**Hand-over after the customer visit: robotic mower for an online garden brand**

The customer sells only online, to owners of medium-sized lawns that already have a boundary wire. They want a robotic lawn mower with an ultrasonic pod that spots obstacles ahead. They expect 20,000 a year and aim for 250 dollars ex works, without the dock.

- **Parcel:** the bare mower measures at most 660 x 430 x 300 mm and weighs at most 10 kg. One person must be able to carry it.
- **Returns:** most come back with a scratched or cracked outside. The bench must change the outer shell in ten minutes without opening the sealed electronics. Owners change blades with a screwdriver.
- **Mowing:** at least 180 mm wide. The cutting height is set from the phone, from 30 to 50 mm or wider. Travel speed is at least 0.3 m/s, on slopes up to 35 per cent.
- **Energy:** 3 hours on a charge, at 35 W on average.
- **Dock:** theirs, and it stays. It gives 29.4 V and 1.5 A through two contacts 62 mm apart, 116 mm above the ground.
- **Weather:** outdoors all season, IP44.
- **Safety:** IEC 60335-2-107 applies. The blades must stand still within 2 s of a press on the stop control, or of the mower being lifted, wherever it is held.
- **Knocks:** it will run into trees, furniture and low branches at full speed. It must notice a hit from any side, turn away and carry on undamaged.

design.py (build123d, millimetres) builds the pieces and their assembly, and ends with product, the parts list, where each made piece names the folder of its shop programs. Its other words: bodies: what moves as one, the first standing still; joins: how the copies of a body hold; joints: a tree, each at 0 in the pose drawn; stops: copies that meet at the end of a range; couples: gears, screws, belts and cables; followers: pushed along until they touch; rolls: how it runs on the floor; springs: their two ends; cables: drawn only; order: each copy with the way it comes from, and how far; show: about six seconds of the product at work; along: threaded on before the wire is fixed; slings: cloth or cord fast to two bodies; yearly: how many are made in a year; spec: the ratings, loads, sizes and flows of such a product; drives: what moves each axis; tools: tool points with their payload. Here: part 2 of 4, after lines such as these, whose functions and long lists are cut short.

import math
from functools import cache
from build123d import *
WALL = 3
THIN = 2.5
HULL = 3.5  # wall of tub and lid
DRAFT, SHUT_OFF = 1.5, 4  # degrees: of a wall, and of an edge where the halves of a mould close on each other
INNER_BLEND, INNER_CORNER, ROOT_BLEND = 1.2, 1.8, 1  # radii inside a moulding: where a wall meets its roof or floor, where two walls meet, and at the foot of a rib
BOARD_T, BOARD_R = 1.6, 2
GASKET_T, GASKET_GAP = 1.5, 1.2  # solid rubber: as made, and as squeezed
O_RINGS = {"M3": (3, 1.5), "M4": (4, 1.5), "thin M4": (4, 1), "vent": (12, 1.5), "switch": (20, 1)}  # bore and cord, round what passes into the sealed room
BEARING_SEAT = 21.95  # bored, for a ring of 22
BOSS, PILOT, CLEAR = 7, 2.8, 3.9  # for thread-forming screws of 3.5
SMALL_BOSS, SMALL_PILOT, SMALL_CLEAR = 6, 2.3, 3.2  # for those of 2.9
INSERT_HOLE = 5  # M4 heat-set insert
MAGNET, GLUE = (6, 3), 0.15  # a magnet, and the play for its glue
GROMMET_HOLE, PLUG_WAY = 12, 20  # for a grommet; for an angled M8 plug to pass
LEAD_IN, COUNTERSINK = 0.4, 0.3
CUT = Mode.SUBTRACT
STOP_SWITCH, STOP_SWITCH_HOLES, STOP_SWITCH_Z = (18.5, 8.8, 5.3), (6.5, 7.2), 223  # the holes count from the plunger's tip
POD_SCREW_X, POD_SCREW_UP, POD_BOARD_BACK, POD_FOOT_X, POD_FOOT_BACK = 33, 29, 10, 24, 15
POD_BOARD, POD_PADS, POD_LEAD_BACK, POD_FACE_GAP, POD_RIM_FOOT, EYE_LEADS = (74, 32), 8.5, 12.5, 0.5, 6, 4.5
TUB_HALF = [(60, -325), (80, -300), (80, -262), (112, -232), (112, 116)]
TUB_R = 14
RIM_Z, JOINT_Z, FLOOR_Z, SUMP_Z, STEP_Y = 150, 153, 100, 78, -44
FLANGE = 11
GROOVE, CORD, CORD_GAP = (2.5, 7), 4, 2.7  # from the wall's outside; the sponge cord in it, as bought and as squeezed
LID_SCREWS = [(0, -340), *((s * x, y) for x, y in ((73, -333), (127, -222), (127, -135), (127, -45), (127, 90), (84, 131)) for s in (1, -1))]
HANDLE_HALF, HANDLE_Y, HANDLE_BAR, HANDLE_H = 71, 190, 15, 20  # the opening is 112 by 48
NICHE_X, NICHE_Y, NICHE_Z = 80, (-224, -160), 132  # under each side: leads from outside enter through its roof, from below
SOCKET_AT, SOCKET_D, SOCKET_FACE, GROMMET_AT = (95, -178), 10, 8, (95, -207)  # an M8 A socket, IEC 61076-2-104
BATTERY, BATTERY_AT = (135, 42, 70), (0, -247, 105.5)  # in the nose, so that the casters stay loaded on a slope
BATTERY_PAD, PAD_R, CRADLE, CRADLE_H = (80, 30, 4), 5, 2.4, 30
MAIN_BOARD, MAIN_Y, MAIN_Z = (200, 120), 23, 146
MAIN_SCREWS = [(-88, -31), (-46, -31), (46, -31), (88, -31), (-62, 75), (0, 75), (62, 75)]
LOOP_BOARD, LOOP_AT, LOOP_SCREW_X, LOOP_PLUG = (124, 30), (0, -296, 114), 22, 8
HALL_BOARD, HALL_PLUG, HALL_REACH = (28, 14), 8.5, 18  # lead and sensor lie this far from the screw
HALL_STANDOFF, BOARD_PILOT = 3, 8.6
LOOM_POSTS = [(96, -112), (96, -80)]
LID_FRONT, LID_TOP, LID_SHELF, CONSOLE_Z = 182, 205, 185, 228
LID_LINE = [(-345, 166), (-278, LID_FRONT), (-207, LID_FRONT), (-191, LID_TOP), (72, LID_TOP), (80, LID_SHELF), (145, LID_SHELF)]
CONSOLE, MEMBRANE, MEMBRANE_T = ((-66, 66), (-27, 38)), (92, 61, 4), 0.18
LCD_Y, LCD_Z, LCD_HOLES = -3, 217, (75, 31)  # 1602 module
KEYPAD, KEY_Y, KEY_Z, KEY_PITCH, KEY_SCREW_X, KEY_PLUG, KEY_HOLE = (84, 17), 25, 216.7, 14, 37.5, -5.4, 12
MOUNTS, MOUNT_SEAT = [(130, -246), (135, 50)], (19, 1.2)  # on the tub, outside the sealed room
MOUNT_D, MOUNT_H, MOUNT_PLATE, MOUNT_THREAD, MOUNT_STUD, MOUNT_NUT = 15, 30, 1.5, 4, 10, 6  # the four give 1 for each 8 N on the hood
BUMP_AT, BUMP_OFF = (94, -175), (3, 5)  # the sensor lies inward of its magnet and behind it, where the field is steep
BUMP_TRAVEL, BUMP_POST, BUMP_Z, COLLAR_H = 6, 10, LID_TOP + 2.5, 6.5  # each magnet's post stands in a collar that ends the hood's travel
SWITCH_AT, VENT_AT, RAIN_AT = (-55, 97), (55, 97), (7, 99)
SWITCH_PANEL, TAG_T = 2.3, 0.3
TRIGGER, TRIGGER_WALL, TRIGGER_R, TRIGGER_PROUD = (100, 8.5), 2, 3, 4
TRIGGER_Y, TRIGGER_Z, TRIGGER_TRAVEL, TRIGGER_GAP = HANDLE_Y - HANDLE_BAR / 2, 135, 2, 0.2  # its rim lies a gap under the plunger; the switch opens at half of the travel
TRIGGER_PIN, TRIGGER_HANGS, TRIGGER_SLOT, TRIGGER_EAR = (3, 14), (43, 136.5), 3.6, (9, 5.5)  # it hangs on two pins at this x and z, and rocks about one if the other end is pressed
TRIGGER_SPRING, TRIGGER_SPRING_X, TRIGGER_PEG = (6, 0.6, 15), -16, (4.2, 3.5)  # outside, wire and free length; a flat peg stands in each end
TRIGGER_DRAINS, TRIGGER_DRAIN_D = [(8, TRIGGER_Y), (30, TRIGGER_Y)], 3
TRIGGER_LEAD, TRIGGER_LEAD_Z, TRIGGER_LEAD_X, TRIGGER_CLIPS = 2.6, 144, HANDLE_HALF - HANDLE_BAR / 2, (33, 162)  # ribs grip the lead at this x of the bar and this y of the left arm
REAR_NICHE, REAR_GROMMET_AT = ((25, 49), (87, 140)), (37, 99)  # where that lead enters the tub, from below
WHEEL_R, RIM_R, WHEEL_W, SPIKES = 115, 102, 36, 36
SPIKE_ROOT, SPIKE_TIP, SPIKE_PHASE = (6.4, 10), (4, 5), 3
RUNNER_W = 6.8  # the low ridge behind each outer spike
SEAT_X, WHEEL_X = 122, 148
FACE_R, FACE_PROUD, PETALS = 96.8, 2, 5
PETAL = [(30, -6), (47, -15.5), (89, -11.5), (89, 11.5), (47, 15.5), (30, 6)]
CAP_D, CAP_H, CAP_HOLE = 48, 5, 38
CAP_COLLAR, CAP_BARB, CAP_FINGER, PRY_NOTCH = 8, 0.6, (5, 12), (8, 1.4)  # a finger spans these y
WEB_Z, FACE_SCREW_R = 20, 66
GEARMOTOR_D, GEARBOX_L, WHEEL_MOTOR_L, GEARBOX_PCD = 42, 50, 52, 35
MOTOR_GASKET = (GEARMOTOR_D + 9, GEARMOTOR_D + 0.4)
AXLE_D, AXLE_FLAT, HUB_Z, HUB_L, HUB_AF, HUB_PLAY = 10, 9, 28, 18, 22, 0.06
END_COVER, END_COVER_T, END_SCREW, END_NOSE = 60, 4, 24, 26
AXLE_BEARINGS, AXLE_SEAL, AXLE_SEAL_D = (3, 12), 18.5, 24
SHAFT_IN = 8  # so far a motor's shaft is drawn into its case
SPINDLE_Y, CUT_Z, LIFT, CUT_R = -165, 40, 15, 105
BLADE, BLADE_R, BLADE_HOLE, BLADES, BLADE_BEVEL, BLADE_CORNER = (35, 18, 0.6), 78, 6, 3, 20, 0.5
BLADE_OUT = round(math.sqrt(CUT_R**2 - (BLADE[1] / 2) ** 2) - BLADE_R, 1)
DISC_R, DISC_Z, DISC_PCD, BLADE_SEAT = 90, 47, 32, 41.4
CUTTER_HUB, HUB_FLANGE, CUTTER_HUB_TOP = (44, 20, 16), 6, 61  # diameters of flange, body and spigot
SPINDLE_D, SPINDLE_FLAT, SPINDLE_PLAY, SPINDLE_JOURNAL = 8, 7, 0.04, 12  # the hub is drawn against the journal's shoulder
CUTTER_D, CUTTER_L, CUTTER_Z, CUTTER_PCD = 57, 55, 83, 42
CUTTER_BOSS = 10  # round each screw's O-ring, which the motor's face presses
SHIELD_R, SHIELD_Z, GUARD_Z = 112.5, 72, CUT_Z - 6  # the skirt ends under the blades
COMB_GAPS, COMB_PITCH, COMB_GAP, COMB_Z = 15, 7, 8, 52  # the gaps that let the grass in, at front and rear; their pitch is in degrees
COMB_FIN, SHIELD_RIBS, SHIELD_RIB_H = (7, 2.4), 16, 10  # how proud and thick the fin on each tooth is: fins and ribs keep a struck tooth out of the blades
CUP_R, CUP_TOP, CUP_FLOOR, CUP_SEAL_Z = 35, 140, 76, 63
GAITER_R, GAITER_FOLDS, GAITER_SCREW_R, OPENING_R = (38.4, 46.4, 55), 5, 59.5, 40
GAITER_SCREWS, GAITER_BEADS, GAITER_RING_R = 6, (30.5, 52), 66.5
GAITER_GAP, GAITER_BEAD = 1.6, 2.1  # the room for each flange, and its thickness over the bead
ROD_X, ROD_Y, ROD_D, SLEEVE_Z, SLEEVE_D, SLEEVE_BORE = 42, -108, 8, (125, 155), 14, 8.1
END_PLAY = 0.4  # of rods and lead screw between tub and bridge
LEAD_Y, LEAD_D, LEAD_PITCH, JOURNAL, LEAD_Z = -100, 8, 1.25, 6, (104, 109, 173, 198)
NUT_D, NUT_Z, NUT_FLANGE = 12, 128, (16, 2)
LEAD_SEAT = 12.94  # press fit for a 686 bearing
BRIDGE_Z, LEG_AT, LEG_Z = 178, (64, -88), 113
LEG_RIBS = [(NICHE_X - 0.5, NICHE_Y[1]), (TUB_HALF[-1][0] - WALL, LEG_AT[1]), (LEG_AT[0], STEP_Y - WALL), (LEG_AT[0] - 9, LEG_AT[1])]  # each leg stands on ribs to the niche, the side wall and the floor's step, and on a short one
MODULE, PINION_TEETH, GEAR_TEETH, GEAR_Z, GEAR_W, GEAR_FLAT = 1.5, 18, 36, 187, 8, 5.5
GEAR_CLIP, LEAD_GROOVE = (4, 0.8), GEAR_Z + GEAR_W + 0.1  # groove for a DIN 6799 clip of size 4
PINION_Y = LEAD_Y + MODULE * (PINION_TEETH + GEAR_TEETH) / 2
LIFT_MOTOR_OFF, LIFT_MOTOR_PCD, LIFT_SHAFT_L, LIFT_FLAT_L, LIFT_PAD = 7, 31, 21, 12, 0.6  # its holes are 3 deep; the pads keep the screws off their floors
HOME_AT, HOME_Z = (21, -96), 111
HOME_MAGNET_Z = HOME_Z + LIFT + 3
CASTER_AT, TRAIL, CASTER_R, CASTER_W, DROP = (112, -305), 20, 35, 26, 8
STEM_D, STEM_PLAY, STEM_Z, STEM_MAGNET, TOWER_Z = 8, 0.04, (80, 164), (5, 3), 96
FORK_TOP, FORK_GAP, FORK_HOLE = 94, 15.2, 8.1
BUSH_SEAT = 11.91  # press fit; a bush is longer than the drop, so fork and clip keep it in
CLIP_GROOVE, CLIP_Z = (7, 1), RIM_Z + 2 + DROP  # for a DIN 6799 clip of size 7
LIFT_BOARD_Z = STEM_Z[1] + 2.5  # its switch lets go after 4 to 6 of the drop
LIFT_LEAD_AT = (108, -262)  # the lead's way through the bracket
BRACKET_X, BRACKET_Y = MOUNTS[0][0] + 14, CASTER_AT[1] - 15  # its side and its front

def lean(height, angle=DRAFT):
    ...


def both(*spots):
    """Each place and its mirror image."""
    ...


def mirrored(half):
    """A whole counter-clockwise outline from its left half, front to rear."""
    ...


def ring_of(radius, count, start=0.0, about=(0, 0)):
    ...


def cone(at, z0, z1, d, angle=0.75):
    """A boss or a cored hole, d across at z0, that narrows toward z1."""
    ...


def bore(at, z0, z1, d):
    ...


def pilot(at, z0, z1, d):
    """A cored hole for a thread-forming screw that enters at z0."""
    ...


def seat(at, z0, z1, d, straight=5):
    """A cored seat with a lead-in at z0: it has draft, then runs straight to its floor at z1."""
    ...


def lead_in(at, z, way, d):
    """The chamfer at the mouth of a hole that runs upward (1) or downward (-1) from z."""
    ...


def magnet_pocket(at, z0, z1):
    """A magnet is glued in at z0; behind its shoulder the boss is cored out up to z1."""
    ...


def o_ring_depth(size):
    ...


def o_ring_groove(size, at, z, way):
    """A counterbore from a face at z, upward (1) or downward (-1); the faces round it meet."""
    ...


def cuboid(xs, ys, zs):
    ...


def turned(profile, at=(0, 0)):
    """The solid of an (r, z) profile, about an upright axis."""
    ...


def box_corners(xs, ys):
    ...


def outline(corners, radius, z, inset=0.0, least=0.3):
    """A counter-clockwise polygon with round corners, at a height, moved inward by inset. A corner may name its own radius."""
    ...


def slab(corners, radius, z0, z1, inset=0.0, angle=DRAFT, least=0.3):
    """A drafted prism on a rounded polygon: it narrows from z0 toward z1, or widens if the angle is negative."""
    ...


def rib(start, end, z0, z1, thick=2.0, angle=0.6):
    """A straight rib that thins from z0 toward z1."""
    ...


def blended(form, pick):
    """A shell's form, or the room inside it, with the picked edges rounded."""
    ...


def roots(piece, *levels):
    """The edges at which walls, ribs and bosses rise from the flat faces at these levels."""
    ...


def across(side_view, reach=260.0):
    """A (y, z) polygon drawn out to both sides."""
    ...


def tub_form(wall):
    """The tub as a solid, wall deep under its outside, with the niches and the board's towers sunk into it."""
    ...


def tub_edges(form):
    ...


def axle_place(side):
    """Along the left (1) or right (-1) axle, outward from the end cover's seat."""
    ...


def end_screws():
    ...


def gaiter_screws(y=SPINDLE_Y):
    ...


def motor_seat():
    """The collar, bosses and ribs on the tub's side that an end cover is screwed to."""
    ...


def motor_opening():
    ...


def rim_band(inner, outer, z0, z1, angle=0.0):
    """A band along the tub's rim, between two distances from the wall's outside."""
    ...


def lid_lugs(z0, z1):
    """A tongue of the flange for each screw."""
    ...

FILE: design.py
def caster_bracket():
    """The left caster's tower, hung from the rim by ribs; the hood's front mount stands on it too, and its nose stops against it."""
    y, under_rim = CASTER_AT[1], RIM_Z - WALL
    plan = [(66, BRACKET_Y, 2), (BRACKET_X, BRACKET_Y, 8), (BRACKET_X, -234, 11), (66, -234, 2)]
    with BuildPart() as bracket:
        add(slab(plan, 2, RIM_Z, under_rim - 12, angle=1))
        add(slab(plan, 2, under_rim, under_rim - 13, THIN, -1, INNER_CORNER), mode=CUT)
        fillet(roots(bracket, under_rim), INNER_BLEND)
        add(cone(CASTER_AT, TOWER_Z, under_rim + 1, 17, -0.6))
        add([rib(CASTER_AT, end, under_rim + 1, FLOOR_Z + 4, 3) for end in ((68, y + 10), (88, -245))])
        add(slab(mirrored(TUB_HALF), TUB_R, RIM_Z + 1, TOWER_Z, 1), mode=CUT)
    return bracket.part


def mount_lug():
    """Under the hood's left rear mount."""
    (x, y), wall = MOUNTS[1], TUB_HALF[-1][0]
    with BuildPart() as lug:
        add(slab(box_corners((wall + 2, x + 10), (y - 10, y + 10)), 4, RIM_Z - WALL, RIM_Z, angle=0))
        add([rib((wall - 2, y + dy), (x + 6, y + dy), RIM_Z - 1, RIM_Z - 15, 2.4) for dy in (-8, 8)])
    return lug.part


def battery_outline():
    return box_corners(*((middle - size / 2, middle + size / 2) for middle, size in zip(BATTERY_AT[:2], BATTERY)))


def carrying_handle():
    rear = TUB_HALF[-1][1]
    plan = [(-HANDLE_HALF, rear - 30, 16), (HANDLE_HALF, rear - 30, 16), (HANDLE_HALF, HANDLE_Y, 20), (-HANDLE_HALF, HANDLE_Y, 20)]
    with BuildPart() as handle:
        add(slab(plan, 2, RIM_Z, RIM_Z - HANDLE_H, angle=1))
        add(slab(plan, 2, RIM_Z, RIM_Z - 21, HANDLE_BAR, -1), mode=CUT)
        add(slab(plan, 2, RIM_Z - WALL, RIM_Z - 21, WALL, -0.6).cut(slab(plan, 2, RIM_Z, RIM_Z - 22, HANDLE_BAR - WALL, 0.6)), mode=CUT)
        fillet(roots(handle, RIM_Z - WALL), WALL / 2)
        add(cuboid((-99, 99), (0, rear - 1.5), (0, 200)), mode=CUT)
    return handle.part


def trigger_pins():
    """The (x, z) of the pins across the handle's bar: two carry the switch, and two the trigger."""
    return both((STOP_SWITCH_HOLES[0], TRIGGER_Z + TRIGGER_GAP + STOP_SWITCH_HOLES[1]), TRIGGER_HANGS)


def trigger_peg(x, z0, z1):
    half = TRIGGER_PEG[0] / 2
    return rib((x, TRIGGER_Y - half), (x, TRIGGER_Y + half), z0, z1)


def handle_fittings():
    """In the handle's hollow: two cheeks that centre the switch and end the trigger's travel, the spring's peg, and the ribs that grip the lead."""
    roof, wall, grip, (bar_x, arm_y) = RIM_Z - WALL, HANDLE_BAR / 2 - WALL + 1, TRIGGER_LEAD / 2 - 0.1, TRIGGER_CLIPS
    forms = [trigger_peg(TRIGGER_SPRING_X, roof + 1, roof - TRIGGER_PEG[1])]
    for s in (1, -1):
        clips = [((bar_x, TRIGGER_Y + s * grip), (bar_x, TRIGGER_Y + s * wall)), ((TRIGGER_LEAD_X + s * grip, arm_y), (TRIGGER_LEAD_X + s * wall, arm_y))]
        forms += [rib(a, b, roof + 1, TRIGGER_LEAD_Z - TRIGGER_LEAD) for a, b in clips]
        forms.append(rib((0, TRIGGER_Y + s * (STOP_SWITCH[2] / 2 + 0.1)), (0, TRIGGER_Y + s * wall), roof + 1, TRIGGER_Z + TRIGGER_TRAVEL, WALL))
    return forms


def trigger_form(wall):
    long, wide = TRIGGER
    plan = box_corners((-long / 2, long / 2), (TRIGGER_Y - wide / 2, TRIGGER_Y + wide / 2))
    with BuildPart() as form:
        add(slab(plan, TRIGGER_R + 0.5, TRIGGER_Z, RIM_Z - HANDLE_H - TRIGGER_PROUD + wall, wall, 1))
        fillet(form.faces().sort_by(Axis.Z)[0].edges(), TRIGGER_R - wall)
    return form.part


def trigger_slots(reach=TRIGGER[1]):
    """At rest each pin lies in the top of its slot; either end of the trigger can rise twice as far as its middle."""
    x, z = TRIGGER_HANGS
    with BuildPart() as slots:
        with BuildSketch(Plane.XZ.offset(TRIGGER[1] - TRIGGER_Y)), Locations(*both((x, z - TRIGGER_TRAVEL))):
            SlotOverall(TRIGGER_PIN[0] + 2 * TRIGGER_TRAVEL, TRIGGER_SLOT, rotation=90)
        extrude(amount=-TRIGGER[1] - reach)
    return slots.part


def make_lift_trigger():
    (wide, high), side, foot = TRIGGER_EAR, (TRIGGER[1] - TRIGGER_WALL) / 2, RIM_Z - HANDLE_H - TRIGGER_PROUD
    seats = (TRIGGER_SPRING_X, -TRIGGER_SPRING_X)
    with BuildPart() as trigger:
        add(trigger_form(0))
        add(trigger_form(TRIGGER_WALL), mode=CUT)
        add([rib((x - wide / 2, y), (x + wide / 2, y), TRIGGER_Z, TRIGGER_Z + high, TRIGGER_WALL) for s in (1, -1) for x, y in both((TRIGGER_HANGS[0], TRIGGER_Y + s * side))])
        # The middle rib meets the plunger; a seat for the spring on each side lets it go in either way round
        add([rib((x, TRIGGER_Y - side), (x, TRIGGER_Y + side), foot + 1.5, TRIGGER_Z, 2.4) for x in (0, *seats)])
        add([trigger_peg(x, TRIGGER_Z, TRIGGER_Z + TRIGGER_PEG[1]) for x in seats])
        add([trigger_slots(), *(bore(at, foot, TRIGGER_Z, TRIGGER_DRAIN_D) for at in both(*TRIGGER_DRAINS))], mode=CUT)
    return trigger.part


def make_trigger_spring():
    return sleeve(TRIGGER_SPRING[0] - 2 * TRIGGER_SPRING[1], TRIGGER_SPRING[0], RIM_Z - WALL - TRIGGER_Z)


def tub_sensor_places():
    """The boards of left lift, right lift and height home, each from its screw."""
    return [Pos(x, y + HALL_REACH, z) * Rot(0, 0, -90) for x, y, z in (*both((*CASTER_AT, LIFT_BOARD_Z)), (*HOME_AT, HOME_Z))]


def lid_sensor_places():
    """The boards of left and right bump, which hang under the lid."""
    spots = both((BUMP_AT[0] - BUMP_OFF[0], BUMP_AT[1] + BUMP_OFF[1]))
    return [Pos(x, y, LID_TOP - HULL - HALL_STANDOFF) * Rot(0, 0, turn) * Pos(-HALL_REACH, 0, 0) * Rot(180, 0, 0) for (x, y), turn in zip(spots, (0, 180))]


def sensor_post(place, deep):
    """The boss under a sensor board, and a fence at the board's end that keeps it from turning."""
    x = (HALL_REACH - HALL_BOARD[0]) / 2 - 1.25 + lean(deep + BOARD_T, 0.6)
    return [form.moved(place) for form in (cone((0, 0), 0, -deep, SMALL_BOSS, -1), rib((x, -5.5), (x, 5.5), -deep, BOARD_T, 2.2))]


def sensor_pilots(places):
    return [bore((0, 0), 0, -BOARD_PILOT, SMALL_PILOT).moved(place) for place in places]


def rod_seats(z0, z1):
    """They open at z0. The right one is a slot, so that its rod follows the carriage and can't bind."""
    r, way = ROD_D / 2 + 0.06, math.copysign(1, z1 - z0)
    slot = box_corners((-ROD_X - r - 0.4, -ROD_X + r + 0.4), (ROD_Y - r, ROD_Y + r))
    return [bore((ROD_X, ROD_Y), z0, z1, 2 * r), lead_in((ROD_X, ROD_Y), z0, way, 2 * r), slab(slot, r - 0.1, z0, z1, angle=0), slab(slot, r - 0.1, z0, z0 + 2 * way * LEAD_IN, -LEAD_IN, 45)]


def make_tub():
    floor, spindle = FLOOR_Z + 1, (0, SPINDLE_Y)
    rods, legs, lead = both((ROD_X, ROD_Y)), both(LEG_AT), (0, LEAD_Y)
    loop, sensors = both((LOOP_SCREW_X, LOOP_AT[1])), tub_sensor_places()
    low_stop, bracket, lug, pack = SLEEVE_Z[0] - LIFT, caster_bracket(), mount_lug(), battery_outline()
    with BuildPart() as tub:
        add(blended(tub_form(0), tub_edges))
        add(blended(tub_form(HULL), tub_edges), mode=CUT)
        # Rim: flange, seal groove, screw lugs, handle, caster brackets, seats of the hood's mounts
        add([rim_band(-1.5, FLANGE, RIM_Z - WALL, RIM_Z), *lid_lugs(RIM_Z - WALL, RIM_Z)])
        fillet(roots(tub, RIM_Z - WALL), INNER_BLEND)
        add([carrying_handle(), bracket, bracket.mirror(Plane.YZ), lug, lug.mirror(Plane.YZ)])
        add(handle_fittings())
        add([cone(at, RIM_Z, RIM_Z + MOUNT_SEAT[1], MOUNT_SEAT[0]).cut(cone(at, RIM_Z, RIM_Z + 2, MOUNT_D - 0.3, -20)) for at in both(*MOUNTS)])
        add(rim_band(GROOVE[0], GROOVE[1], RIM_Z, JOINT_Z - CORD_GAP))
        add([rim_band(0, GROOVE[0], RIM_Z, JOINT_Z), rim_band(GROOVE[1], GROOVE[1] + 2.5, RIM_Z, JOINT_Z), *(bore(at, RIM_Z, JOINT_Z, 8.4) for at in LID_SCREWS)])
        add([motor_seat().moved(axle_place(side)) for side in (1, -1)])
        # Floor: the cutter's collar and its ribs, the battery's cradle, the height drive's seats, bosses for boards, loom posts
        add([rib(a, b, floor, FLOOR_Z + 9) & tub_form(1) for a, b in zip(ring_of(OPENING_R + 1, 8, 0, spindle), ring_of(92, 8, 0, spindle)) if b[1] < SPINDLE_Y + 1])
        add(slab(pack, 4, floor, floor + CRADLE_H, -CRADLE - 0.3, 0.6))
        add(slab(pack, 4, FLOOR_Z + HULL, floor + CRADLE_H + 1, -0.2, -0.6), mode=CUT)
        add([rib((x, pack[0][1] - 1), (x, pack[2][1] + 1), floor, BATTERY_AT[2]) for x in (-45, -15, 15, 45)])
        add([cone(spindle, floor, low_stop, 2 * OPENING_R + 6, 1), cone(lead, low_stop - 1, floor, 18, -1), *(cone(at, low_stop, floor, 14, -1) for at in rods)])
        add([cone(at, LEG_Z - 1, floor, BOSS + 0.4, -1) for at in gaiter_screws()] + [cone(at, LEG_Z, floor, BOSS + 0.4, -1) for at in legs])
        add([rib(at, end, floor, LEG_Z, 2.4) for spot in LEG_RIBS for at, end in zip(legs, both(spot))])
        add([cone(at, MAIN_Z, MAIN_Z - 11, SMALL_BOSS + 0.4, -1) for at in MAIN_SCREWS])
        add([cone(at, LOOP_AT[2], floor, SMALL_BOSS, -1) for at in loop])
        add([form for place, root in zip(sensors, (RIM_Z - 1, RIM_Z - 1, floor)) for form in sensor_post(place, place.position.Z - root)])
        add([rib((x + dx, y - 5), (x + dx, y + 5), floor, FLOOR_Z + 28, 2.4) for x, y in both(*LOOM_POSTS) for dx in (-7, 7)])
        # Holes
        add([cone(spindle, FLOOR_Z, low_stop + 1, 2 * OPENING_R, -1), *(bore(at, RIM_Z - WALL, RIM_Z, 4.5) for at in both(*MOUNTS)), *(bore(at, RIM_Z - WALL, RIM_Z, GROMMET_HOLE) for at in both(LIFT_LEAD_AT))], mode=CUT)
        add([Solid.make_cylinder(TRIGGER_PIN[0] / 2, HANDLE_BAR, Plane((x, HANDLE_Y, z), z_dir=(0, -1, 0))) for x, z in trigger_pins()], mode=CUT)
        for spots, d in ((both(SOCKET_AT), SOCKET_D + 0.2), ([*both(GROMMET_AT), REAR_GROMMET_AT], GROMMET_HOLE)):
            add([form for at in spots for form in (bore(at, NICHE_Z, NICHE_Z + WALL, d), bore(at, NICHE_Z + WALL, NICHE_Z + HULL, d + 6))], mode=CUT)
        add([bore(at, RIM_Z - 4, JOINT_Z, CLEAR) for at in LID_SCREWS] + rod_seats(low_stop, FLOOR_Z + WALL), mode=CUT)
        add([bore(lead, low_stop, LEAD_Z[0], LEAD_SEAT), lead_in(lead, low_stop - 1, -1, LEAD_SEAT), bore(lead, low_stop, LEAD_Z[0] - 1.5, 10)], mode=CUT)
        add([bore(at, FLOOR_Z, FLOOR_Z + 10, PILOT) for at in gaiter_screws()] + [bore(at, LEG_Z, FLOOR_Z + 2.2, PILOT) for at in legs], mode=CUT)
        add([bore(at, MAIN_Z, MAIN_Z - 9.5, SMALL_PILOT) for at in MAIN_SCREWS], mode=CUT)
        add([pilot(at, LOOP_AT[2], FLOOR_Z + 2.5, SMALL_PILOT) for at in loop] + sensor_pilots(sensors), mode=CUT)
        for at in both(CASTER_AT):
            for end, way in ((TOWER_Z, 1), (RIM_Z, -1)):
                add([seat(at, end, end + 10.5 * way, BUSH_SEAT, 7), cone(at, end + 10.5 * way, (TOWER_Z + RIM_Z) / 2, BUSH_SEAT - 1, 0.6)], mode=CUT)
        for side in (1, -1):
            holes = [motor_opening(), *(bore(at, 0, -10.5, PILOT) for at in end_screws())]
            add([hole.moved(axle_place(side)) for hole in holes], mode=CUT)
    return tub.part


def lid_form(wall):
    line = [(y + (0.55 * wall if y < 0 else -0.7 * wall), z - wall) for y, z in LID_LINE]
    with BuildPart() as form:
        add(slab(mirrored(TUB_HALF), TUB_R, JOINT_Z - wall, LID_TOP + 1, wall, 3))
        add(across([*line, (line[-1][0], 260), (line[0][0], 260)]), mode=CUT)
        add(slab(box_corners(*CONSOLE), 6, CONSOLE_Z - wall, LID_TOP - 5, wall, -3))
    return form.part


def lid_edges(form):
    return form.edges().filter_by(lambda e: e.bounding_box().max.Z > JOINT_Z + 1)


def lcd_screws():
    return [(sx * LCD_HOLES[0] / 2, LCD_Y + sy * LCD_HOLES[1] / 2) for sx in (1, -1) for sy in (1, -1)]


def key_spots():
    return [((k - 2) * KEY_PITCH, KEY_Y) for k in range(5)]


def bump_collar(at):
    """Round a post of the hood; water leaves by a slit."""
    r, (x, y) = BUMP_POST / 2 + BUMP_TRAVEL, at
    with BuildPart() as collar:
        add(turned([(r, LID_TOP - 1), (r + 2.6, LID_TOP - 1), (r + 2.4, LID_TOP + COLLAR_H), (r + 0.1, LID_TOP + COLLAR_H)], at))
        add(rib(at, (x + math.copysign(r + 3, x), y - r - 3), LID_TOP + COLLAR_H + 1, LID_TOP - 2, 2.6, 2), mode=CUT)
    return collar.part

def make_lid():
    keys, key_top, sensors = both((KEY_SCREW_X, KEY_Y)), KEY_Z + BOARD_T, lid_sensor_places()
    with BuildPart() as lid:
        add(blended(lid_form(0), lid_edges))
        add(blended(lid_form(HULL), lid_edges), mode=CUT)
        # A seat of standard thickness for the vent; the console's thinner roof
        add(bore(VENT_AT, LID_SHELF - HULL, LID_SHELF - WALL, 18), mode=CUT)
        add(slab(box_corners(*CONSOLE), 6, CONSOLE_Z - WALL, CONSOLE_Z - HULL, HULL + INNER_BLEND + 0.3, 0), mode=CUT)
        add([rim_band(-1.5, FLANGE, JOINT_Z, JOINT_Z + WALL), *lid_lugs(JOINT_Z, JOINT_Z + WALL)])
        fillet(roots(lid, JOINT_Z + WALL), INNER_BLEND)
        add([cone(at, JOINT_Z + 13, JOINT_Z + 1, BOSS + 0.4, -1) for at in LID_SCREWS])
        add(rim_band(-3.1, -1.2, JOINT_Z + 0.5, RIM_Z + 0.5))  # locating lip
        add([cone(at, LCD_Z, CONSOLE_Z - 1, 4.4, -1) for at in lcd_screws()] + [cone(at, key_top, CONSOLE_Z - 1, SMALL_BOSS, -1) for at in keys])
        add([form for place in sensors for form in sensor_post(place, HALL_STANDOFF + 1)])
        add([cone((0, 0), -HULL, -BOARD_PILOT - 2, SMALL_BOSS + 0.6).moved(place) for place in sensors])  # their screw holes stay blind
        add([bump_collar(at) for at in both(BUMP_AT)])
        add(turned([(4.2, GEAR_Z + GEAR_W + 0.8), (6.3, GEAR_Z + GEAR_W + 0.8), (6.5, LID_TOP - 1), (4, LID_TOP - 1)], (0, PINION_Y)))  # keeps the pinion on its shaft
        add([rib((-102, y), (102, y), LID_TOP - 1, LID_TOP - 10) for y in (-150, 52)])
        fillet(lid.edges(Select.NEW), ROOT_BLEND)
        add([bore(at, JOINT_Z, JOINT_Z + 11, PILOT) for at in LID_SCREWS] + sensor_pilots(sensors), mode=CUT)
        add([bore(at, LCD_Z, CONSOLE_Z - 2.5, 1.75) for at in lcd_screws()] + [bore(at, key_top, key_top + BOARD_PILOT, SMALL_PILOT) for at in keys], mode=CUT)
        add([o_ring_groove(size, at, LID_SHELF, -1) for size, at in (("vent", VENT_AT), ("switch", SWITCH_AT), *(("thin M4", at) for at in both(RAIN_AT)))], mode=CUT)
        add([bore(at, LID_SHELF - 4, LID_SHELF + 1, d) for at, d in ((SWITCH_AT, 20.05), (VENT_AT, 12.1), *((at, 4.2) for at in both(RAIN_AT)))], mode=CUT)
        add(bore(SWITCH_AT, LID_SHELF - 4, LID_SHELF - SWITCH_PANEL, 26), mode=CUT)
        with BuildSketch(Plane.XY.offset(CONSOLE_Z)):
            with Locations((0, LCD_Y)):
                RectangleRounded(66, 18, 1.5)
            with Locations(*key_spots()):
                Circle(KEY_HOLE / 2)
        extrude(amount=-WALL, mode=CUT)
    return lid.part


def make_membrane():
    with BuildPart() as membrane:
        with BuildSketch():
            RectangleRounded(*MEMBRANE)
        extrude(amount=MEMBRANE_T)
    return membrane.part


def make_battery_pad():
    with BuildPart() as pad:
        with BuildSketch():
            RectangleRounded(*BATTERY_PAD[:2], PAD_R)
        extrude(amount=BATTERY_PAD[2])
    return pad.part


def bare_board(size, holes, middle=(0, 0)):
    with BuildPart() as board:
        with BuildSketch():
            with Locations(middle):
                RectangleRounded(*size, BOARD_R)
            with Locations(*holes):
                Circle(SMALL_CLEAR / 2, mode=CUT)
        extrude(amount=BOARD_T)
    return board.part


BOARDS = {
    "main": (MAIN_BOARD, [(x, y - MAIN_Y) for x, y in MAIN_SCREWS], (0, 0)),
    "loop": (LOOP_BOARD, both((LOOP_SCREW_X, 0)), (0, 0)),
    "keypad": (KEYPAD, both((KEY_SCREW_X, 0)), (0, 0)),
    "ultrasonic": (POD_BOARD, both((POD_SCREW_X, 0)), (0, -3)),
    "hall": (HALL_BOARD, [(0, 0)], (HALL_REACH / 2, 0)),
}


def make_main_board():
    return bare_board(*BOARDS["main"])


def make_boundary_board():
    return bare_board(*BOARDS["loop"])


def make_keypad_board():
    return bare_board(*BOARDS["keypad"])


def make_ultrasonic_board():
    return bare_board(*BOARDS["ultrasonic"])


def make_hall_board():
    return bare_board(*BOARDS["hall"])


def make_bump_board():
    return bare_board(*BOARDS["hall"])


# The wheel drives


def flatted(d, over_flat, z0, z1):
    """A round with one flat, which faces +x."""
    return bore((0, 0), z0, z1, d).cut(cuboid((over_flat - d / 2, d), (-d, d), (z0, z1)))


def flat_lead_in(z, way, d):
    """A countersink at the mouth of a flatted bore, which runs out in the flat."""
    return cone((0, 0), z, z + way * 1.5, d + 2 * COUNTERSINK, 45)


def make_end_cover():
    # Carries the gear motor, the axle's bearings and its seal
    first, second = AXLE_BEARINGS
    half, seal, ring, screws = END_COVER / 2, AXLE_SEAL_D / 2, BEARING_SEAT / 2, ring_of(GEARBOX_PCD / 2, 4)
    with BuildPart() as cover:
        add(slab(box_corners((-half, half), (-half, half)), 6, 0, END_COVER_T))
        add(cone((0, 0), END_NOSE, 1, AXLE_SEAL_D + 4.2, -0.6))
        add([rib(a, b, 1, 13, 2.6) for a, b in zip(ring_of(13, 4, 45), ring_of(28, 4, 45))])
        add(turned([(0, 0), (11.4, 0), (ring, 0.5), (ring, first + 6), (10, first + 6), (9.9, second - 1.5), (10, second), (ring, second), (ring, second + 6), (11.4, AXLE_SEAL), (seal - 0.08, AXLE_SEAL), (seal, END_NOSE - 0.5), (seal + 0.4, END_NOSE), (0, END_NOSE)]), mode=CUT)
        add([bore(at, 0, END_COVER_T, CLEAR) for at in end_screws()] + [bore(at, 0, END_COVER_T, 3.3) for at in screws] + [o_ring_groove("M3", at, 0, 1) for at in screws], mode=CUT)
    return cover.part


def make_motor_gasket():
    with BuildPart() as gasket:
        with BuildSketch():
            Circle(MOTOR_GASKET[0] / 2)
            Circle(MOTOR_GASKET[1] / 2, mode=CUT)
        extrude(amount=GASKET_T)
    return gasket.part


def hexagon(across_flats):
    return ring_of(across_flats / math.sqrt(3), 6)


def hub_prism(z0, z1):
    return Solid.extrude(Face(outline(hexagon(HUB_AF), 1.5, z0)), (0, 0, z1 - z0))


def make_wheel_hub():
    # Each end has a lead-in that stops at a land
    lead = 0.6
    with BuildPart() as hub:
        add(hub_prism(lead, HUB_L - lead))
        add([slab(hexagon(HUB_AF), 1.5, z0, z1, 0.25, 45) for z0, z1 in ((lead, 0), (HUB_L - lead, HUB_L))])
        add([flatted(AXLE_D + HUB_PLAY, AXLE_FLAT + HUB_PLAY, 0, HUB_L), flat_lead_in(0, 1, AXLE_D + HUB_PLAY)], mode=CUT)
    return hub.part


def spike(back, tip_back, draft):
    """One spike along +x; its root begins at z = back, its tip at tip_back. It thins outward (draft 1) or inward (-1)."""
    levels = ((RIM_R - 1.5, SPIKE_ROOT, back), (WHEEL_R, SPIKE_TIP, tip_back))
    lower, upper = (0, 0.15)[::draft]
    solid = Solid.make_loft([Wire.make_polygon([(r - lower, lower - w / 2, z), (r - lower, w / 2 - lower, z), (r - upper, w / 2 - upper, z + long), (r - upper, upper - w / 2, z + long)]) for r, (w, long), z in levels], ruled=True)
    return solid.cut(rib((RIM_R + 0.8, 0), (RIM_R + 5.5, 0), back - 1, back + SPIKE_ROOT[1] - 3.5, 2.2, 1))  # cored from behind


def runner_half(z):
    """Half the width of the ridge behind an outer spike, which widens inward."""
    return RUNNER_W / 2 + math.tan(math.radians(SHUT_OFF)) * (WHEEL_W - SPIKE_ROOT[1] + 2 - z)


def make_drive_wheel():
    """z = 0 is its inner edge."""
    web, socket, inner, outer = WEB_Z + WALL, SEAT_X + HUB_Z - WHEEL_X, SPIKE_ROOT[1], WHEEL_W - SPIKE_ROOT[1]
    runner = Solid.make_loft([Wire.make_polygon([(x, y, z) for x, y in box_corners((RIM_R - 1.5, r), (-runner_half(z), runner_half(z)))]) for r, z in ((RIM_R + 0.3, inner - 1), (RIM_R + 0.6, outer + 2))], ruled=True)
    with BuildPart() as wheel:
        add(turned([(0, WEB_Z), (RIM_R - 3.9, WEB_Z), (RIM_R - 3.4, 0), (RIM_R - 0.15, 0), (RIM_R, inner - 0.5), (RIM_R - 0.35, WHEEL_W), (FACE_R + 1.5, WHEEL_W), (FACE_R + 1.3, web), (0, web)]))
        # The hub's socket and ten ribs on the inner side
        add([slab(hexagon(HUB_AF + 6.4), 4, socket, WEB_Z + 1, angle=-0.6), *(rib(a, b, WEB_Z + 1, 6, 2.4) for a, b in zip(ring_of(13, 10, 18), ring_of(RIM_R - 2, 10, 18)))])
        for level, radius in ((WEB_Z, INNER_BLEND), (web, 2)):
            fillet(wheel.edges().filter_by(Plane.XY).filter_by_position(Axis.Z, level - 0.1, level + 0.1), radius)
        with PolarLocations(0, SPIKES, SPIKE_PHASE):
            add(spike(outer, WHEEL_W - SPIKE_TIP[1] - 0.5, 1).fuse(runner))
        with PolarLocations(0, SPIKES, SPIKE_PHASE + 180 / SPIKES):
            add(spike(0, 0.5, -1))
        add(slab(hexagon(HUB_AF + 0.12), 1, WEB_Z, socket - 1, angle=-0.55), mode=CUT)
        add([bore((0, 0), WEB_Z, web, 5.5), *(bore(at, WEB_Z, web, SMALL_CLEAR) for at in ring_of(FACE_SCREW_R, PETALS))], mode=CUT)
    return wheel.part


def petal(wall):
    """One of the five dishes in the wheel's face, deepest toward the hub."""
    floor = Solid.extrude(Face(Wire.make_polygon([(10, -30, -7.5 - wall), (100, -30, 0.6 - wall), (100, -30, -20), (10, -30, -20)])), (0, 60, 0))
    return slab(PETAL, 5, FACE_PROUD + 0.5, -7 - wall, -1.1 * wall - 0.2, 22).cut(floor)


def face_form(wall):
    """The wheel cover as a solid, wall deep under its face. z = 0 is the wheel's outer edge."""
    top = FACE_PROUD - 1.3 * wall
    with BuildPart() as form:
        add(turned([(0, -8 - wall), (FACE_R - wall, -8 - wall), (FACE_R - 0.2 - wall, top - 1), (FACE_R - 1.4 - wall, top), (0, top)]))
        with PolarLocations(0, PETALS, 180):
            add(petal(wall), mode=CUT)
    return form.part


def make_wheel_cover():
    web = WEB_Z + WALL - WHEEL_W
    with BuildPart() as fields:
        add(turned([(32, FACE_PROUD + 1), (35, FACE_PROUD - 1.4), (89.5, FACE_PROUD - 1.4), (91.5, FACE_PROUD + 1)]))
        with PolarLocations(0, PETALS, 180):
            add(slab(PETAL, 5, FACE_PROUD + 1.5, -1, -3.5, -35), mode=CUT)
    with BuildPart() as cover:
        add(face_form(0))
        add(face_form(THIN), mode=CUT)
        add(fields.part, mode=CUT)
        # Bosses for its screws, and the collar that the hub cap catches under
        add([cone(at, web, -0.5, SMALL_BOSS, -1) for at in ring_of(FACE_SCREW_R, PETALS)] + [cone((0, 0), FACE_PROUD - CAP_COLLAR, 0, CAP_HOLE + 4, -1)])
        add([pilot(at, web, -1.5, SMALL_PILOT) for at in ring_of(FACE_SCREW_R, PETALS)] + [cone((0, 0), FACE_PROUD - CAP_COLLAR, FACE_PROUD, CAP_HOLE, -0.6), lead_in((0, 0), FACE_PROUD, -1, CAP_HOLE + 0.1)], mode=CUT)
    return cover.part


def pry_notch():
    return rib((-CAP_D / 2 - 4, 0), (4 - CAP_D / 2, 0), -1, PRY_NOTCH[1], PRY_NOTCH[0], 3)


def make_hub_cap():
    """z = 0 lies on the wheel cover. Four fingers catch at 45 degrees under its collar: 25 N on, 55 N off."""
    r, neck, grip = CAP_D / 2, CAP_HOLE / 2 - 0.1, -CAP_COLLAR
    tip, (near, far) = grip - CAP_BARB - 3, CAP_FINGER
    crown = [(0, CAP_H), (r - 4.2, CAP_H - 0.5), (r - 3.8, CAP_H - 1), (r - 1.2, CAP_H - 1), (r - 0.1, CAP_H - 2), (r, 1), (r, 0)]
    finger = [(neck, 0), (neck, grip + 0.1), (neck + CAP_BARB, grip + 0.1 - CAP_BARB), (neck + CAP_BARB, grip - CAP_BARB - 0.2), (neck - 0.5, tip), (neck - 1.3, tip)]
    with BuildPart() as cap:
        add(turned([*crown, *finger, (neck - 1.7, CAP_H - 2.6), (0, CAP_H - 2.2)]))
        # The gaps between the fingers, and a notch for a screwdriver
        add([rib((-r, y), (r, y), tip - 1, 0, wide, 1) for y, wide in ((0, 2 * near), (r, 2 * (r - far)), (-r, 2 * (r - far)))], mode=CUT)
        add(pry_notch(), mode=CUT)
    return cap.part


# The casters, which swivel about z and trail toward +y


def make_caster_fork():
    plate, outer = STEM_Z[0] - 2, FORK_GAP + 4.3
    side_view = [(TRAIL - 9, CASTER_R - 11, 8), (TRAIL + 11, CASTER_R - 11, 8), (TRAIL + 12, plate + WALL, 1), (-13, plate + WALL, 1)]
    with BuildPart() as fork:
        add(Solid.extrude(Face(outline(side_view, 1, 0).moved(Plane.YZ.offset(-outer).location)), (2 * outer, 0, 0)))
        for foot, head, top, mode in ((outer - 0.6, outer, plate + WALL, Mode.INTERSECT), (FORK_GAP + 0.15, FORK_GAP - 0.4, plate, CUT)):
            with BuildSketch(Plane.XZ):
                Polygon((-foot, 20), (foot, 20), (head, top), (-head, top), align=None)
            extrude(amount=50, both=True, mode=mode)
        add([cone((0, 0), FORK_TOP, plate + 1, 15, -1), *(rib(a, b, plate + 1, FORK_TOP - 4, 2.6) for a, b in (((-18, 0), (18, 0)), ((0, 0), (0, 28))))])
        add([seat((0, 0), FORK_TOP, STEM_Z[0], STEM_D - STEM_PLAY - 0.02, 7), Solid.make_cylinder(FORK_HOLE / 2, 60, Plane((-30, TRAIL, CASTER_R), z_dir=(1, 0, 0)))], mode=CUT)
    return fork.part


def make_caster_stem():
    low, top = STEM_Z
    r, root, groove_top, pocket = (STEM_D - STEM_PLAY) / 2, CLIP_GROOVE[0] / 2, CLIP_Z + CLIP_GROOVE[1], (STEM_MAGNET[0] + GLUE) / 2
    with BuildPart() as stem:
        add(turned([(0, low), (r - 0.5, low), (r, low + 0.5), (r, CLIP_Z), (root, CLIP_Z), (root, groove_top), (r, groove_top), (r, top - 0.5), (r - 0.5, top), (pocket, top), (pocket, top - STEM_MAGNET[1]), (0, top - STEM_MAGNET[1])]))
    return stem.part


def make_caster_wheel():
    half = CASTER_W / 2
    with BuildPart() as wheel:
        with BuildSketch(Plane.XZ):
            with BuildLine():
                ThreePointArc((CASTER_R - 1.4, -half), (CASTER_R, 0), (CASTER_R - 1.4, half))
                Polyline((CASTER_R - 1.4, half), (CASTER_R - 3.1, half), (CASTER_R - 3.3, 1.3), (13.5, 1.3), (13.3, half), (11.4, half), (BEARING_SEAT / 2, half - 0.5), (BEARING_SEAT / 2, half - 7), (10.2, half - 7), (10.1, 0))
                mirror(about=Plane.XZ, objects=edges().filter_by(GeomType.LINE))
            make_face()
        revolve(axis=Axis.Z)
        add([rib(a, b, 0, side * (half - 2), 1.8) for a, b in zip(ring_of(12.5, 6, 30), ring_of(CASTER_R - 2.5, 6, 30)) for side in (1, -1)])
    return wheel.part


# The cutter, whose spindle lies on z


def cutter_screws():
    return ring_of(CUTTER_PCD / 2, 4, 45)


def shield_screws():
    return ring_of(CUTTER_PCD / 2, 4)


def make_carriage():
    rods, lead, plate = both((ROD_X, ROD_Y - SPINDLE_Y)), (0, LEAD_Y - SPINDLE_Y), CUP_TOP - WALL
    arm = mirrored([(32, 8), (ROD_X + 10, 50), (ROD_X + 10, 67), (12, 77)])
    home, floor, flare = (HOME_AT[0], HOME_AT[1] - SPINDLE_Y), SHIELD_Z + GAITER_GAP, lean(CUP_TOP - SHIELD_Z, 1)
    with BuildPart() as carriage:
        add(turned([(0, CUP_SEAL_Z), (13.9, CUP_SEAL_Z), (14.1, SHIELD_Z), (27, SHIELD_Z), (27, floor), (CUP_R - 1, floor), (CUP_R, floor + 1), (CUP_R + flare, CUP_TOP), (0, CUP_TOP)]))
        add(slab(arm, 6, plate, CUP_TOP, angle=0))
        add([rib((0, 0), at, plate + 1, NUT_Z + 1, 2.6) for at in (*rods, lead)] + [rib(a, b, CUP_TOP - 1, CUP_TOP + 8, 2.6) for a, b in (rods, *(((x * 0.5, y * 0.5), (x, y)) for x, y in rods))])
        for at in rods:
            add([cone(at, plate + 1, end, SLEEVE_D) for end in SLEEVE_Z])
        add([cone(lead, NUT_Z, plate + 1, NUT_D + 6, -1), cone(home, HOME_MAGNET_Z, plate + 1, MAGNET[0] + 3.6, -1)])
        add(turned([(0, CUP_FLOOR), (CUP_R - WALL, CUP_FLOOR), (CUP_R - WALL + flare + 0.2, CUP_TOP + 12), (0, CUP_TOP + 12)]), mode=CUT)
        # The motor stands on a collar and eight bosses; four of them take the shield's screws and stay blind
        add([cone((0, 0), CUTTER_Z, CUP_FLOOR - 1, 27, -1), *(cone(at, CUTTER_Z, CUP_FLOOR - 1, d, -1) for spots, d in ((cutter_screws(), CUTTER_BOSS), (shield_screws(), BOSS)) for at in spots)])
        fillet(roots(carriage, CUP_FLOOR, plate, CUP_TOP), ROOT_BLEND)
        add(turned([(0, CUP_SEAL_Z), (11.3, CUP_SEAL_Z), (11, CUP_SEAL_Z + 0.5), (10.92, CUP_SEAL_Z + 7.3), (10, CUP_SEAL_Z + 7.3), (10.1, CUP_FLOOR - 2), (10.95, CUP_FLOOR - 2), (11.05, CUTTER_Z - LEAD_IN), (11.05 + LEAD_IN, CUTTER_Z), (0, CUTTER_Z)]), mode=CUT)
        add([pilot(at, SHIELD_Z, CUTTER_Z - 1.6, PILOT) for at in shield_screws()], mode=CUT)
        add([bore(at, *SLEEVE_Z, SLEEVE_BORE) for at in rods], mode=CUT)
        add([cone(at, end, end + 0.6 * way, SLEEVE_BORE + 1, 45) for at in rods for end, way in zip(SLEEVE_Z, (1, -1))], mode=CUT)
        add([seat(lead, NUT_Z, CUP_TOP, NUT_D - 0.1, 10), cone(lead, CUP_TOP, CUP_TOP + 9, NUT_D + 1, -1), magnet_pocket(home, HOME_MAGNET_Z, plate)], mode=CUT)
        add([hole for at in cutter_screws() for hole in (cone(at, CUTTER_Z, SHIELD_Z, 4.3, -0.6), o_ring_groove("M4", at, CUTTER_Z, -1))], mode=CUT)
    return carriage.part


def gaiter_line():
    """The middle of the gaiter's wall, from the cup's floor up to the tub."""
    inner, outer, _ = GAITER_R
    low, high = SHIELD_Z + GAITER_GAP / 2, FLOOR_Z - 5
    return [(outer if k % 2 else inner, low + (high - low) * k / GAITER_FOLDS) for k in range(GAITER_FOLDS + 1)]


def gaiter_bead(r, z):
    """Inward over a flange that lies on z; only the bead is squeezed."""
    land, crest = z + GAITER_GAP - 0.1, z + GAITER_BEAD
    return [(r + 1.2, land), (r + 0.4, crest), (r - 0.4, crest), (r - 1.2, land)]


def make_gaiter():
    line, clamp = gaiter_line(), FLOOR_Z - GAITER_GAP
    outer, flange = GAITER_R[1] + 1, GAITER_R[2]
    low, high = gaiter_bead(GAITER_BEADS[0], SHIELD_Z), gaiter_bead(GAITER_BEADS[1], clamp)
    outside = [(27.3, SHIELD_Z), (line[0][0] + 0.5, SHIELD_Z), *((r + 1, z) for r, z in line[1:]), (outer, clamp), (flange, clamp), (flange, high[0][1]), *high]
    inside = [(outer - 1.4, high[0][1]), (outer - 1.4, line[-1][1] + 0.5), *((r - 1, z) for r, z in line[-2:0:-1]), (line[0][0] - 0.5, low[0][1]), *low, (27.3, low[0][1])]
    with BuildPart() as gaiter:
        add(turned(outside + inside))
    return gaiter.part


def make_gaiter_ring():
    top, inner, outer = FLOOR_Z - GAITER_GAP, GAITER_R[1] + 1.6, GAITER_RING_R
    web, edge = top - THIN, top - THIN - 5
    with BuildPart() as ring:
        add(turned([(inner, top), (inner, web), (inner + 0.1, edge), (inner + 2, edge), (inner + 2.1, web), (outer - 2.1, web), (outer - 2, edge), (outer - 0.1, edge), (outer, web), (outer, top)]))
        add([bore(at, top, FLOOR_Z, BOSS) for at in gaiter_screws(0)])
        add([bore(at, top - THIN, FLOOR_Z, CLEAR) for at in gaiter_screws(0)], mode=CUT)
    return ring.part


def shield_line(wall):
    return [(SHIELD_R - 14 - 0.4 * wall, SHIELD_Z - wall), (SHIELD_R - 1 - wall, 57 - 0.4 * wall), (SHIELD_R - wall, GUARD_Z)]


def comb_turns(count):
    return [middle + COMB_PITCH * (k - (count - 1) / 2) for middle in (90, 270) for k in range(count)]


def comb_gaps(grow=0.0):
    return [rib(ring_of(SHIELD_R - 8, 1, turn)[0], ring_of(SHIELD_R + 2, 1, turn)[0], GUARD_Z - 1, COMB_Z + grow, COMB_GAP + 2 * grow, 3) for turn in comb_turns(COMB_GAPS)]


def comb_fin():
    """It runs up the outside of a tooth and over the shoulder."""
    (top, _), (_, shoulder), _ = shield_line(0)
    proud, thick = COMB_FIN
    side_view = [*shield_line(1)[::-1], (top + 2, SHIELD_Z - 2), (SHIELD_R + proud - 1, shoulder), (SHIELD_R + proud, GUARD_Z)]
    return rib((DISC_R, 0), (SHIELD_R + 2 * proud, 0), GUARD_Z, SHIELD_Z, thick) & turned(side_view)


def make_shield():
    under_side = SHIELD_Z - THIN
    room = turned([(0, SHIELD_Z - 1), *shield_line(1), (0, GUARD_Z)])
    with BuildPart() as shield:
        add(turned([(14.4, SHIELD_Z), *shield_line(0), *shield_line(THIN)[::-1], (29.2, under_side), (29, 56), (27.2, 56), (27, under_side), (14.4, under_side)]))  # with the labyrinth's outer ring
        fillet(shield.edges().filter_by(GeomType.CIRCLE).filter_by(lambda e: e.radius > DISC_R and e.arc_center.Z > COMB_Z), 2 * THIN)
        with PolarLocations(0, SHIELD_RIBS, 180 / SHIELD_RIBS):
            add(rib((28, 0), (SHIELD_R, 0), under_side + 1, under_side - SHIELD_RIB_H) & room)
        fillet(shield.edges().filter_by(lambda e: abs(e.bounding_box().center().Z - under_side) < 0.01 and 20 < math.hypot(*tuple(e @ 0.5)[:2]) < DISC_R + 1), INNER_BLEND)
        add(comb_gaps(), mode=CUT)
        with Locations([Rot(0, 0, turn) for turn in comb_turns(COMB_GAPS - 1)]):
            add(comb_fin())
        # The heads of the motor's screws clock it
        add([bore(at, under_side, SHIELD_Z, d) for spots, d in ((cutter_screws(), 8.4), (shield_screws(), CLEAR)) for at in spots], mode=CUT)
    return shield.part


def make_cutter_hub():
    flange, body, spigot = (d / 2 for d in CUTTER_HUB)
    face, back = DISC_Z + WALL, DISC_Z + WALL + HUB_FLANGE
    with BuildPart() as hub:
        add(turned([(0, DISC_Z), (spigot - 0.5, DISC_Z), (spigot, DISC_Z + 0.5), (spigot, face), (flange, face), (flange, back), (body, back), (body, CUTTER_HUB_TOP - 0.5), (body - 0.5, CUTTER_HUB_TOP), (0, CUTTER_HUB_TOP)]))
        add([flatted(SPINDLE_D + SPINDLE_PLAY, SPINDLE_FLAT + SPINDLE_PLAY, DISC_Z, CUTTER_HUB_TOP), flat_lead_in(CUTTER_HUB_TOP, -1, SPINDLE_D + SPINDLE_PLAY), *(bore(at, face, back, 4) for at in ring_of(DISC_PCD / 2, 4, 45))], mode=CUT)
    return hub.part


def disc_line(up):
    return [(CUTTER_HUB[2] / 2 + 0.1, DISC_Z + up), (36, DISC_Z + up), (60, BLADE_SEAT + 1 + up), (DISC_R, BLADE_SEAT + 1 + up)]


def make_cutting_disc():
    top = DISC_Z + WALL
    with BuildPart() as disc:
        add(turned([*disc_line(0), (DISC_R - 0.1, top), (DISC_R - 2.2, top), (DISC_R - 2.3, BLADE_SEAT + 1 + WALL), *disc_line(WALL)[-2::-1]]))
        add(turned([(22.6, top - 1), (24.8, top - 1), (24.6, 64), (22.8, 64)]))  # the labyrinth's inner ring
        add([rib(a, b, DISC_Z - 2, top + 1).cut(turned([(0, 30), (DISC_R, 30), *disc_line(1)[::-1]])) for a, b in zip(ring_of(23.5, 2 * BLADES), ring_of(DISC_R - 1.5, 2 * BLADES))])
        add([cone(at, BLADE_SEAT, BLADE_SEAT + 10.5, 10.5, 1) for at in ring_of(BLADE_R, BLADES)])
        add([bore(at, BLADE_SEAT, BLADE_SEAT + 8.5, INSERT_HOLE) for at in ring_of(BLADE_R, BLADES)] + [bore(at, DISC_Z, top, 4.3) for at in ring_of(DISC_PCD / 2, 4, 45)], mode=CUT)
    return disc.part


def make_blade():
    """The pivot's hole is at the origin; both long edges are ground."""
    long, wide, t = BLADE
    bevel = t / math.tan(math.radians(BLADE_BEVEL))
    with BuildPart() as blade:
        with BuildSketch(Plane.YZ.offset(BLADE_OUT)):
            Polygon((-wide / 2, 0), (wide / 2, 0), (wide / 2 - bevel, t), (bevel - wide / 2, t), align=None)
        extrude(amount=-long)
        add(slab(box_corners((BLADE_OUT - long, BLADE_OUT), (-wide / 2, wide / 2)), BLADE_CORNER, 0, t, angle=0), mode=Mode.INTERSECT)
        Hole(BLADE_HOLE / 2)
    return blade.part


# The height drive


def lift_motor_screws():
    """Three of the gear motor's six holes; its gearbox lies toward -x of the shaft."""
    return ring_of(LIFT_MOTOR_PCD / 2, 3, 60, (-LIFT_MOTOR_OFF, PINION_Y))


BRIDGE_PLAN = [(-78, -119), (78, -119), (78, -76), (20, -37), (-32, -37), (-78, -76)]


def bridge_leg(at, wall):
    return cone(at, LEG_Z + wall, BRIDGE_Z + 1 + wall, 16 - 2 * wall, -1.5)


def make_bridge():
    top, high_stop, lead = BRIDGE_Z + WALL, SLEEVE_Z[1] + LIFT, (0, LEAD_Y)
    with BuildPart() as bridge:
        add(slab(BRIDGE_PLAN, 8, BRIDGE_Z, top + 5, angle=1))
        add(slab(BRIDGE_PLAN, 8, top, top + 6, THIN, -1), mode=CUT)
        add(rib((-77, LEAD_Y - 8), (77, LEAD_Y - 8), top - 1, top + 5))
        add([bridge_leg(at, 0) for at in both(LEG_AT)] + [cone(at, high_stop, BRIDGE_Z + 1, 14, -1) for at in both((ROD_X, ROD_Y))] + [cone(lead, LEAD_Z[2], BRIDGE_Z + 1, 18, -1)])
        fillet(roots(bridge, BRIDGE_Z, top), ROOT_BLEND)
        add([bore(at, top, top + LIFT_PAD, 6.5) for at in lift_motor_screws()])
        add([bridge_leg(at, WALL) for at in both(LEG_AT)] + [bore(at, LEG_Z, LEG_Z + 4, CLEAR) for at in both(LEG_AT)], mode=CUT)
        add(rod_seats(high_stop, BRIDGE_Z + END_PLAY) + [bore(lead, LEAD_Z[2], BRIDGE_Z + END_PLAY, LEAD_SEAT), lead_in(lead, LEAD_Z[2], 1, LEAD_SEAT), bore(lead, BRIDGE_Z, top, 10)], mode=CUT)
        add([bore((0, PINION_Y), BRIDGE_Z, top, 12.3), *(bore(at, BRIDGE_Z, top + LIFT_PAD, 3.4) for at in lift_motor_screws())], mode=CUT)
    return bridge.part


def make_lead_screw():
    foot, low, high, top = LEAD_Z
    r, j, root, groove_top = LEAD_D / 2, JOURNAL / 2, GEAR_CLIP[0] / 2, LEAD_GROOVE + GEAR_CLIP[1]
    with BuildPart() as screw:
        add(turned([(0, foot), (j - 0.4, foot), (j, foot + 0.4), (j, low), (r - 0.7, low), (r, low + 0.7), (r, high - 0.7), (r - 0.7, high), (j, high), (j, LEAD_GROOVE), (root, LEAD_GROOVE), (root, groove_top), (j, groove_top), (j, top - 0.4), (j - 0.4, top), (0, top)]))
        add(cuboid((GEAR_FLAT - j, r), (-r, r), (GEAR_Z, top)), mode=CUT)
    return screw.part


def make_lead_nut():
    """The carriage rests on its flange; the barrel is knurled."""
    r, flange, low = NUT_D / 2, NUT_FLANGE[0] / 2, NUT_Z - NUT_FLANGE[1]
    with BuildPart() as nut:
        add(turned([(LEAD_D / 2, low), (flange, low), (flange, NUT_Z), (r, NUT_Z), (r, CUP_TOP - 0.5), (r - 0.5, CUP_TOP), (LEAD_D / 2, CUP_TOP)]))
    return nut.part


def gear_outline(teeth):
    """Involute teeth of 20 degrees, with backlash for moulded gears."""
    pitch, pressure = MODULE * teeth / 2, math.radians(20)
    base, root, tip = pitch * math.cos(pressure), pitch - 1.25 * MODULE, pitch + MODULE

    def flank_point(r, middle, side):
        angle = math.acos(min(base / r, 1))
        half = (math.pi / 2 - 0.1) / teeth + math.tan(pressure) - pressure - math.tan(angle) + angle
        return Vector(r * math.cos(middle + side * half), r * math.sin(middle + side * half))

    radii, edges = [root + (tip - root) * k / 4 for k in range(5)], []
    for k in range(teeth):
        middle, following = 2 * math.pi * k / teeth, 2 * math.pi * (k + 1) / teeth
        up, down = [flank_point(r, middle, -1) for r in radii], [flank_point(r, middle, 1) for r in radii[::-1]]
        edges += [Edge.make_spline(up), Edge.make_line(up[-1], down[0]), Edge.make_spline(down), Edge.make_line(down[-1], flank_point(root, following, -1))]
    return Face(Wire(edges))


def height_gear(teeth, bore_play):
    rim, middle = MODULE * teeth / 2 - 1.25 * MODULE - 2.4, GEAR_W / 2
    with BuildPart() as gear:
        extrude(gear_outline(teeth), GEAR_W, (0, 0, 1))
        add([turned([(5.5, face), (5.6, middle + side * 1.4), (rim - 0.1, middle + side * 1.4), (rim, face)]) for face, side in ((0, -1), (GEAR_W, 1))], mode=CUT)
        add([flatted(JOURNAL + bore_play, GEAR_FLAT + bore_play, 0, GEAR_W), flat_lead_in(0, 1, JOURNAL + bore_play)], mode=CUT)
    return gear.part


def make_height_gear():
    return height_gear(GEAR_TEETH, 0.12)


def make_height_pinion():
    return height_gear(PINION_TEETH, -0.06)


# Bought parts, drawn plainly to their sizes


def pan_screw(d, length, head, height, pointed):
    tip = (0.1 * d, 0.8 * d) if pointed else (0.39 * d, 0.12 * d)
    with BuildPart() as screw:
        add(turned([(0, -length), (tip[0], -length), (d / 2, tip[1] - length), (d / 2, 0), (head / 2, 0), (head / 2, 0.5 * height), (0.33 * head, height), (0, height)]))
        with Locations((0, 0, height)):
            Box(0.5 * head, 0.2 * d, height, mode=CUT)
            Box(0.2 * d, 0.5 * head, height, mode=CUT)
    return screw.part


def tapping_screw(d, length):
    return pan_screw(d, length, *{2.2: (4.2, 1.83), 2.9: (5.5, 2.41), 3.5: (6.6, 2.9)}[d], True)

def machine_screw(d, length):
    return pan_screw(d, length, *{3: (5.6, 2.4), 4: (8, 3.1), 5: (9.5, 3.7)}[d], False)


def sleeve(inside, outside, length):
    with BuildPart() as tube:
        with BuildSketch():
            Circle(outside / 2)
            if inside:
                Circle(inside / 2, mode=CUT)
        extrude(amount=length)
    return tube.part


def stepped(profile):
    with BuildPart() as piece:
        add(turned(profile))
    return piece.part


def bearing(inside, ring, outside, width):
    """Inner and outer ring."""
    return sleeve(inside, ring, width), sleeve(ring + 0.5, outside, width)


def lip_seal(d, outside):
    r, case = d / 2, outside / 2
    return stepped([(case - 0.4, 0), (case, 0.7), (case, 6.3), (case - 0.4, 7), (case - 1.4, 7), (case - 1.6, 2), (r + 2.1, 2), (r + 2.3, 6.6), (r + 1.6, 6.6), (r, 5), (r + 1.4, 2), (r, 0.7), (r, 0.3), (r + 1.5, 0)])


def e_clip(groove, outside, thick):
    with BuildPart() as clip:
        add(sleeve(groove, outside, thick))
        with Locations((outside / 2, 0, 0)):
            Box(outside, 0.8 * groove, 3 * thick, mode=CUT)
    return clip.part


def make_lock_nut():
    with BuildPart() as nut:
        with BuildSketch():
            RegularPolygon(3.5, 6, major_radius=False)
            Circle(2, mode=CUT)
        extrude(amount=3.2)
        add(turned([(2, 3.2), (3.3, 3.2), (3.3, 4.5), (2.8, 5), (2, 5)]))
    return nut.part


def make_solder_tag():
    with BuildPart() as tag:
        with BuildSketch():
            Circle(3.5)
            SlotCenterPoint((6.125, 0), (12.25, 0), 3.5)
            Circle(2.15, mode=CUT)
            with Locations((12.25, 0)):
                Circle(0.8, mode=CUT)
        extrude(amount=TAG_T)
    return tag.part


def o_ring(size):
    """Its groove opens at z = 0 and lies below."""
    inside, cord = O_RINGS[size]
    with BuildPart() as ring:
        Torus((inside + cord) / 2, cord / 2)
    return Pos(0, 0, -o_ring_depth(size) / 2) * ring.part


def make_lid_seal():
    middle, floor = sum(GROOVE) / 2, JOINT_Z - CORD_GAP
    with BuildPart() as seal:
        add(rim_band(middle - CORD / 2, middle + CORD / 2, floor, floor + CORD))
    return seal.part


def make_wheel_gearbox():
    r = GEARMOTOR_D / 2
    with BuildPart() as box:
        add(turned([(0, -GEARBOX_L), (r, -GEARBOX_L), (r, -0.4), (r - 0.4, 0), (10.95, 0), (10.95, 2), (AXLE_D / 2 + 0.1, 2), (AXLE_D / 2 + 0.1, -SHAFT_IN), (0, -SHAFT_IN)]))
        add([bore(at, 0, -8, 3) for at in ring_of(GEARBOX_PCD / 2, 4)], mode=CUT)
    return box.part


def make_wheel_motor():
    r, end = GEARMOTOR_D / 2 - 0.2, -GEARBOX_L - WHEEL_MOTOR_L
    return stepped([(0, end), (r - 1.5, end), (r - 0.4, end + 1), (r - 0.4, end + 12), (r, end + 12), (r, -GEARBOX_L), (0, -GEARBOX_L)])
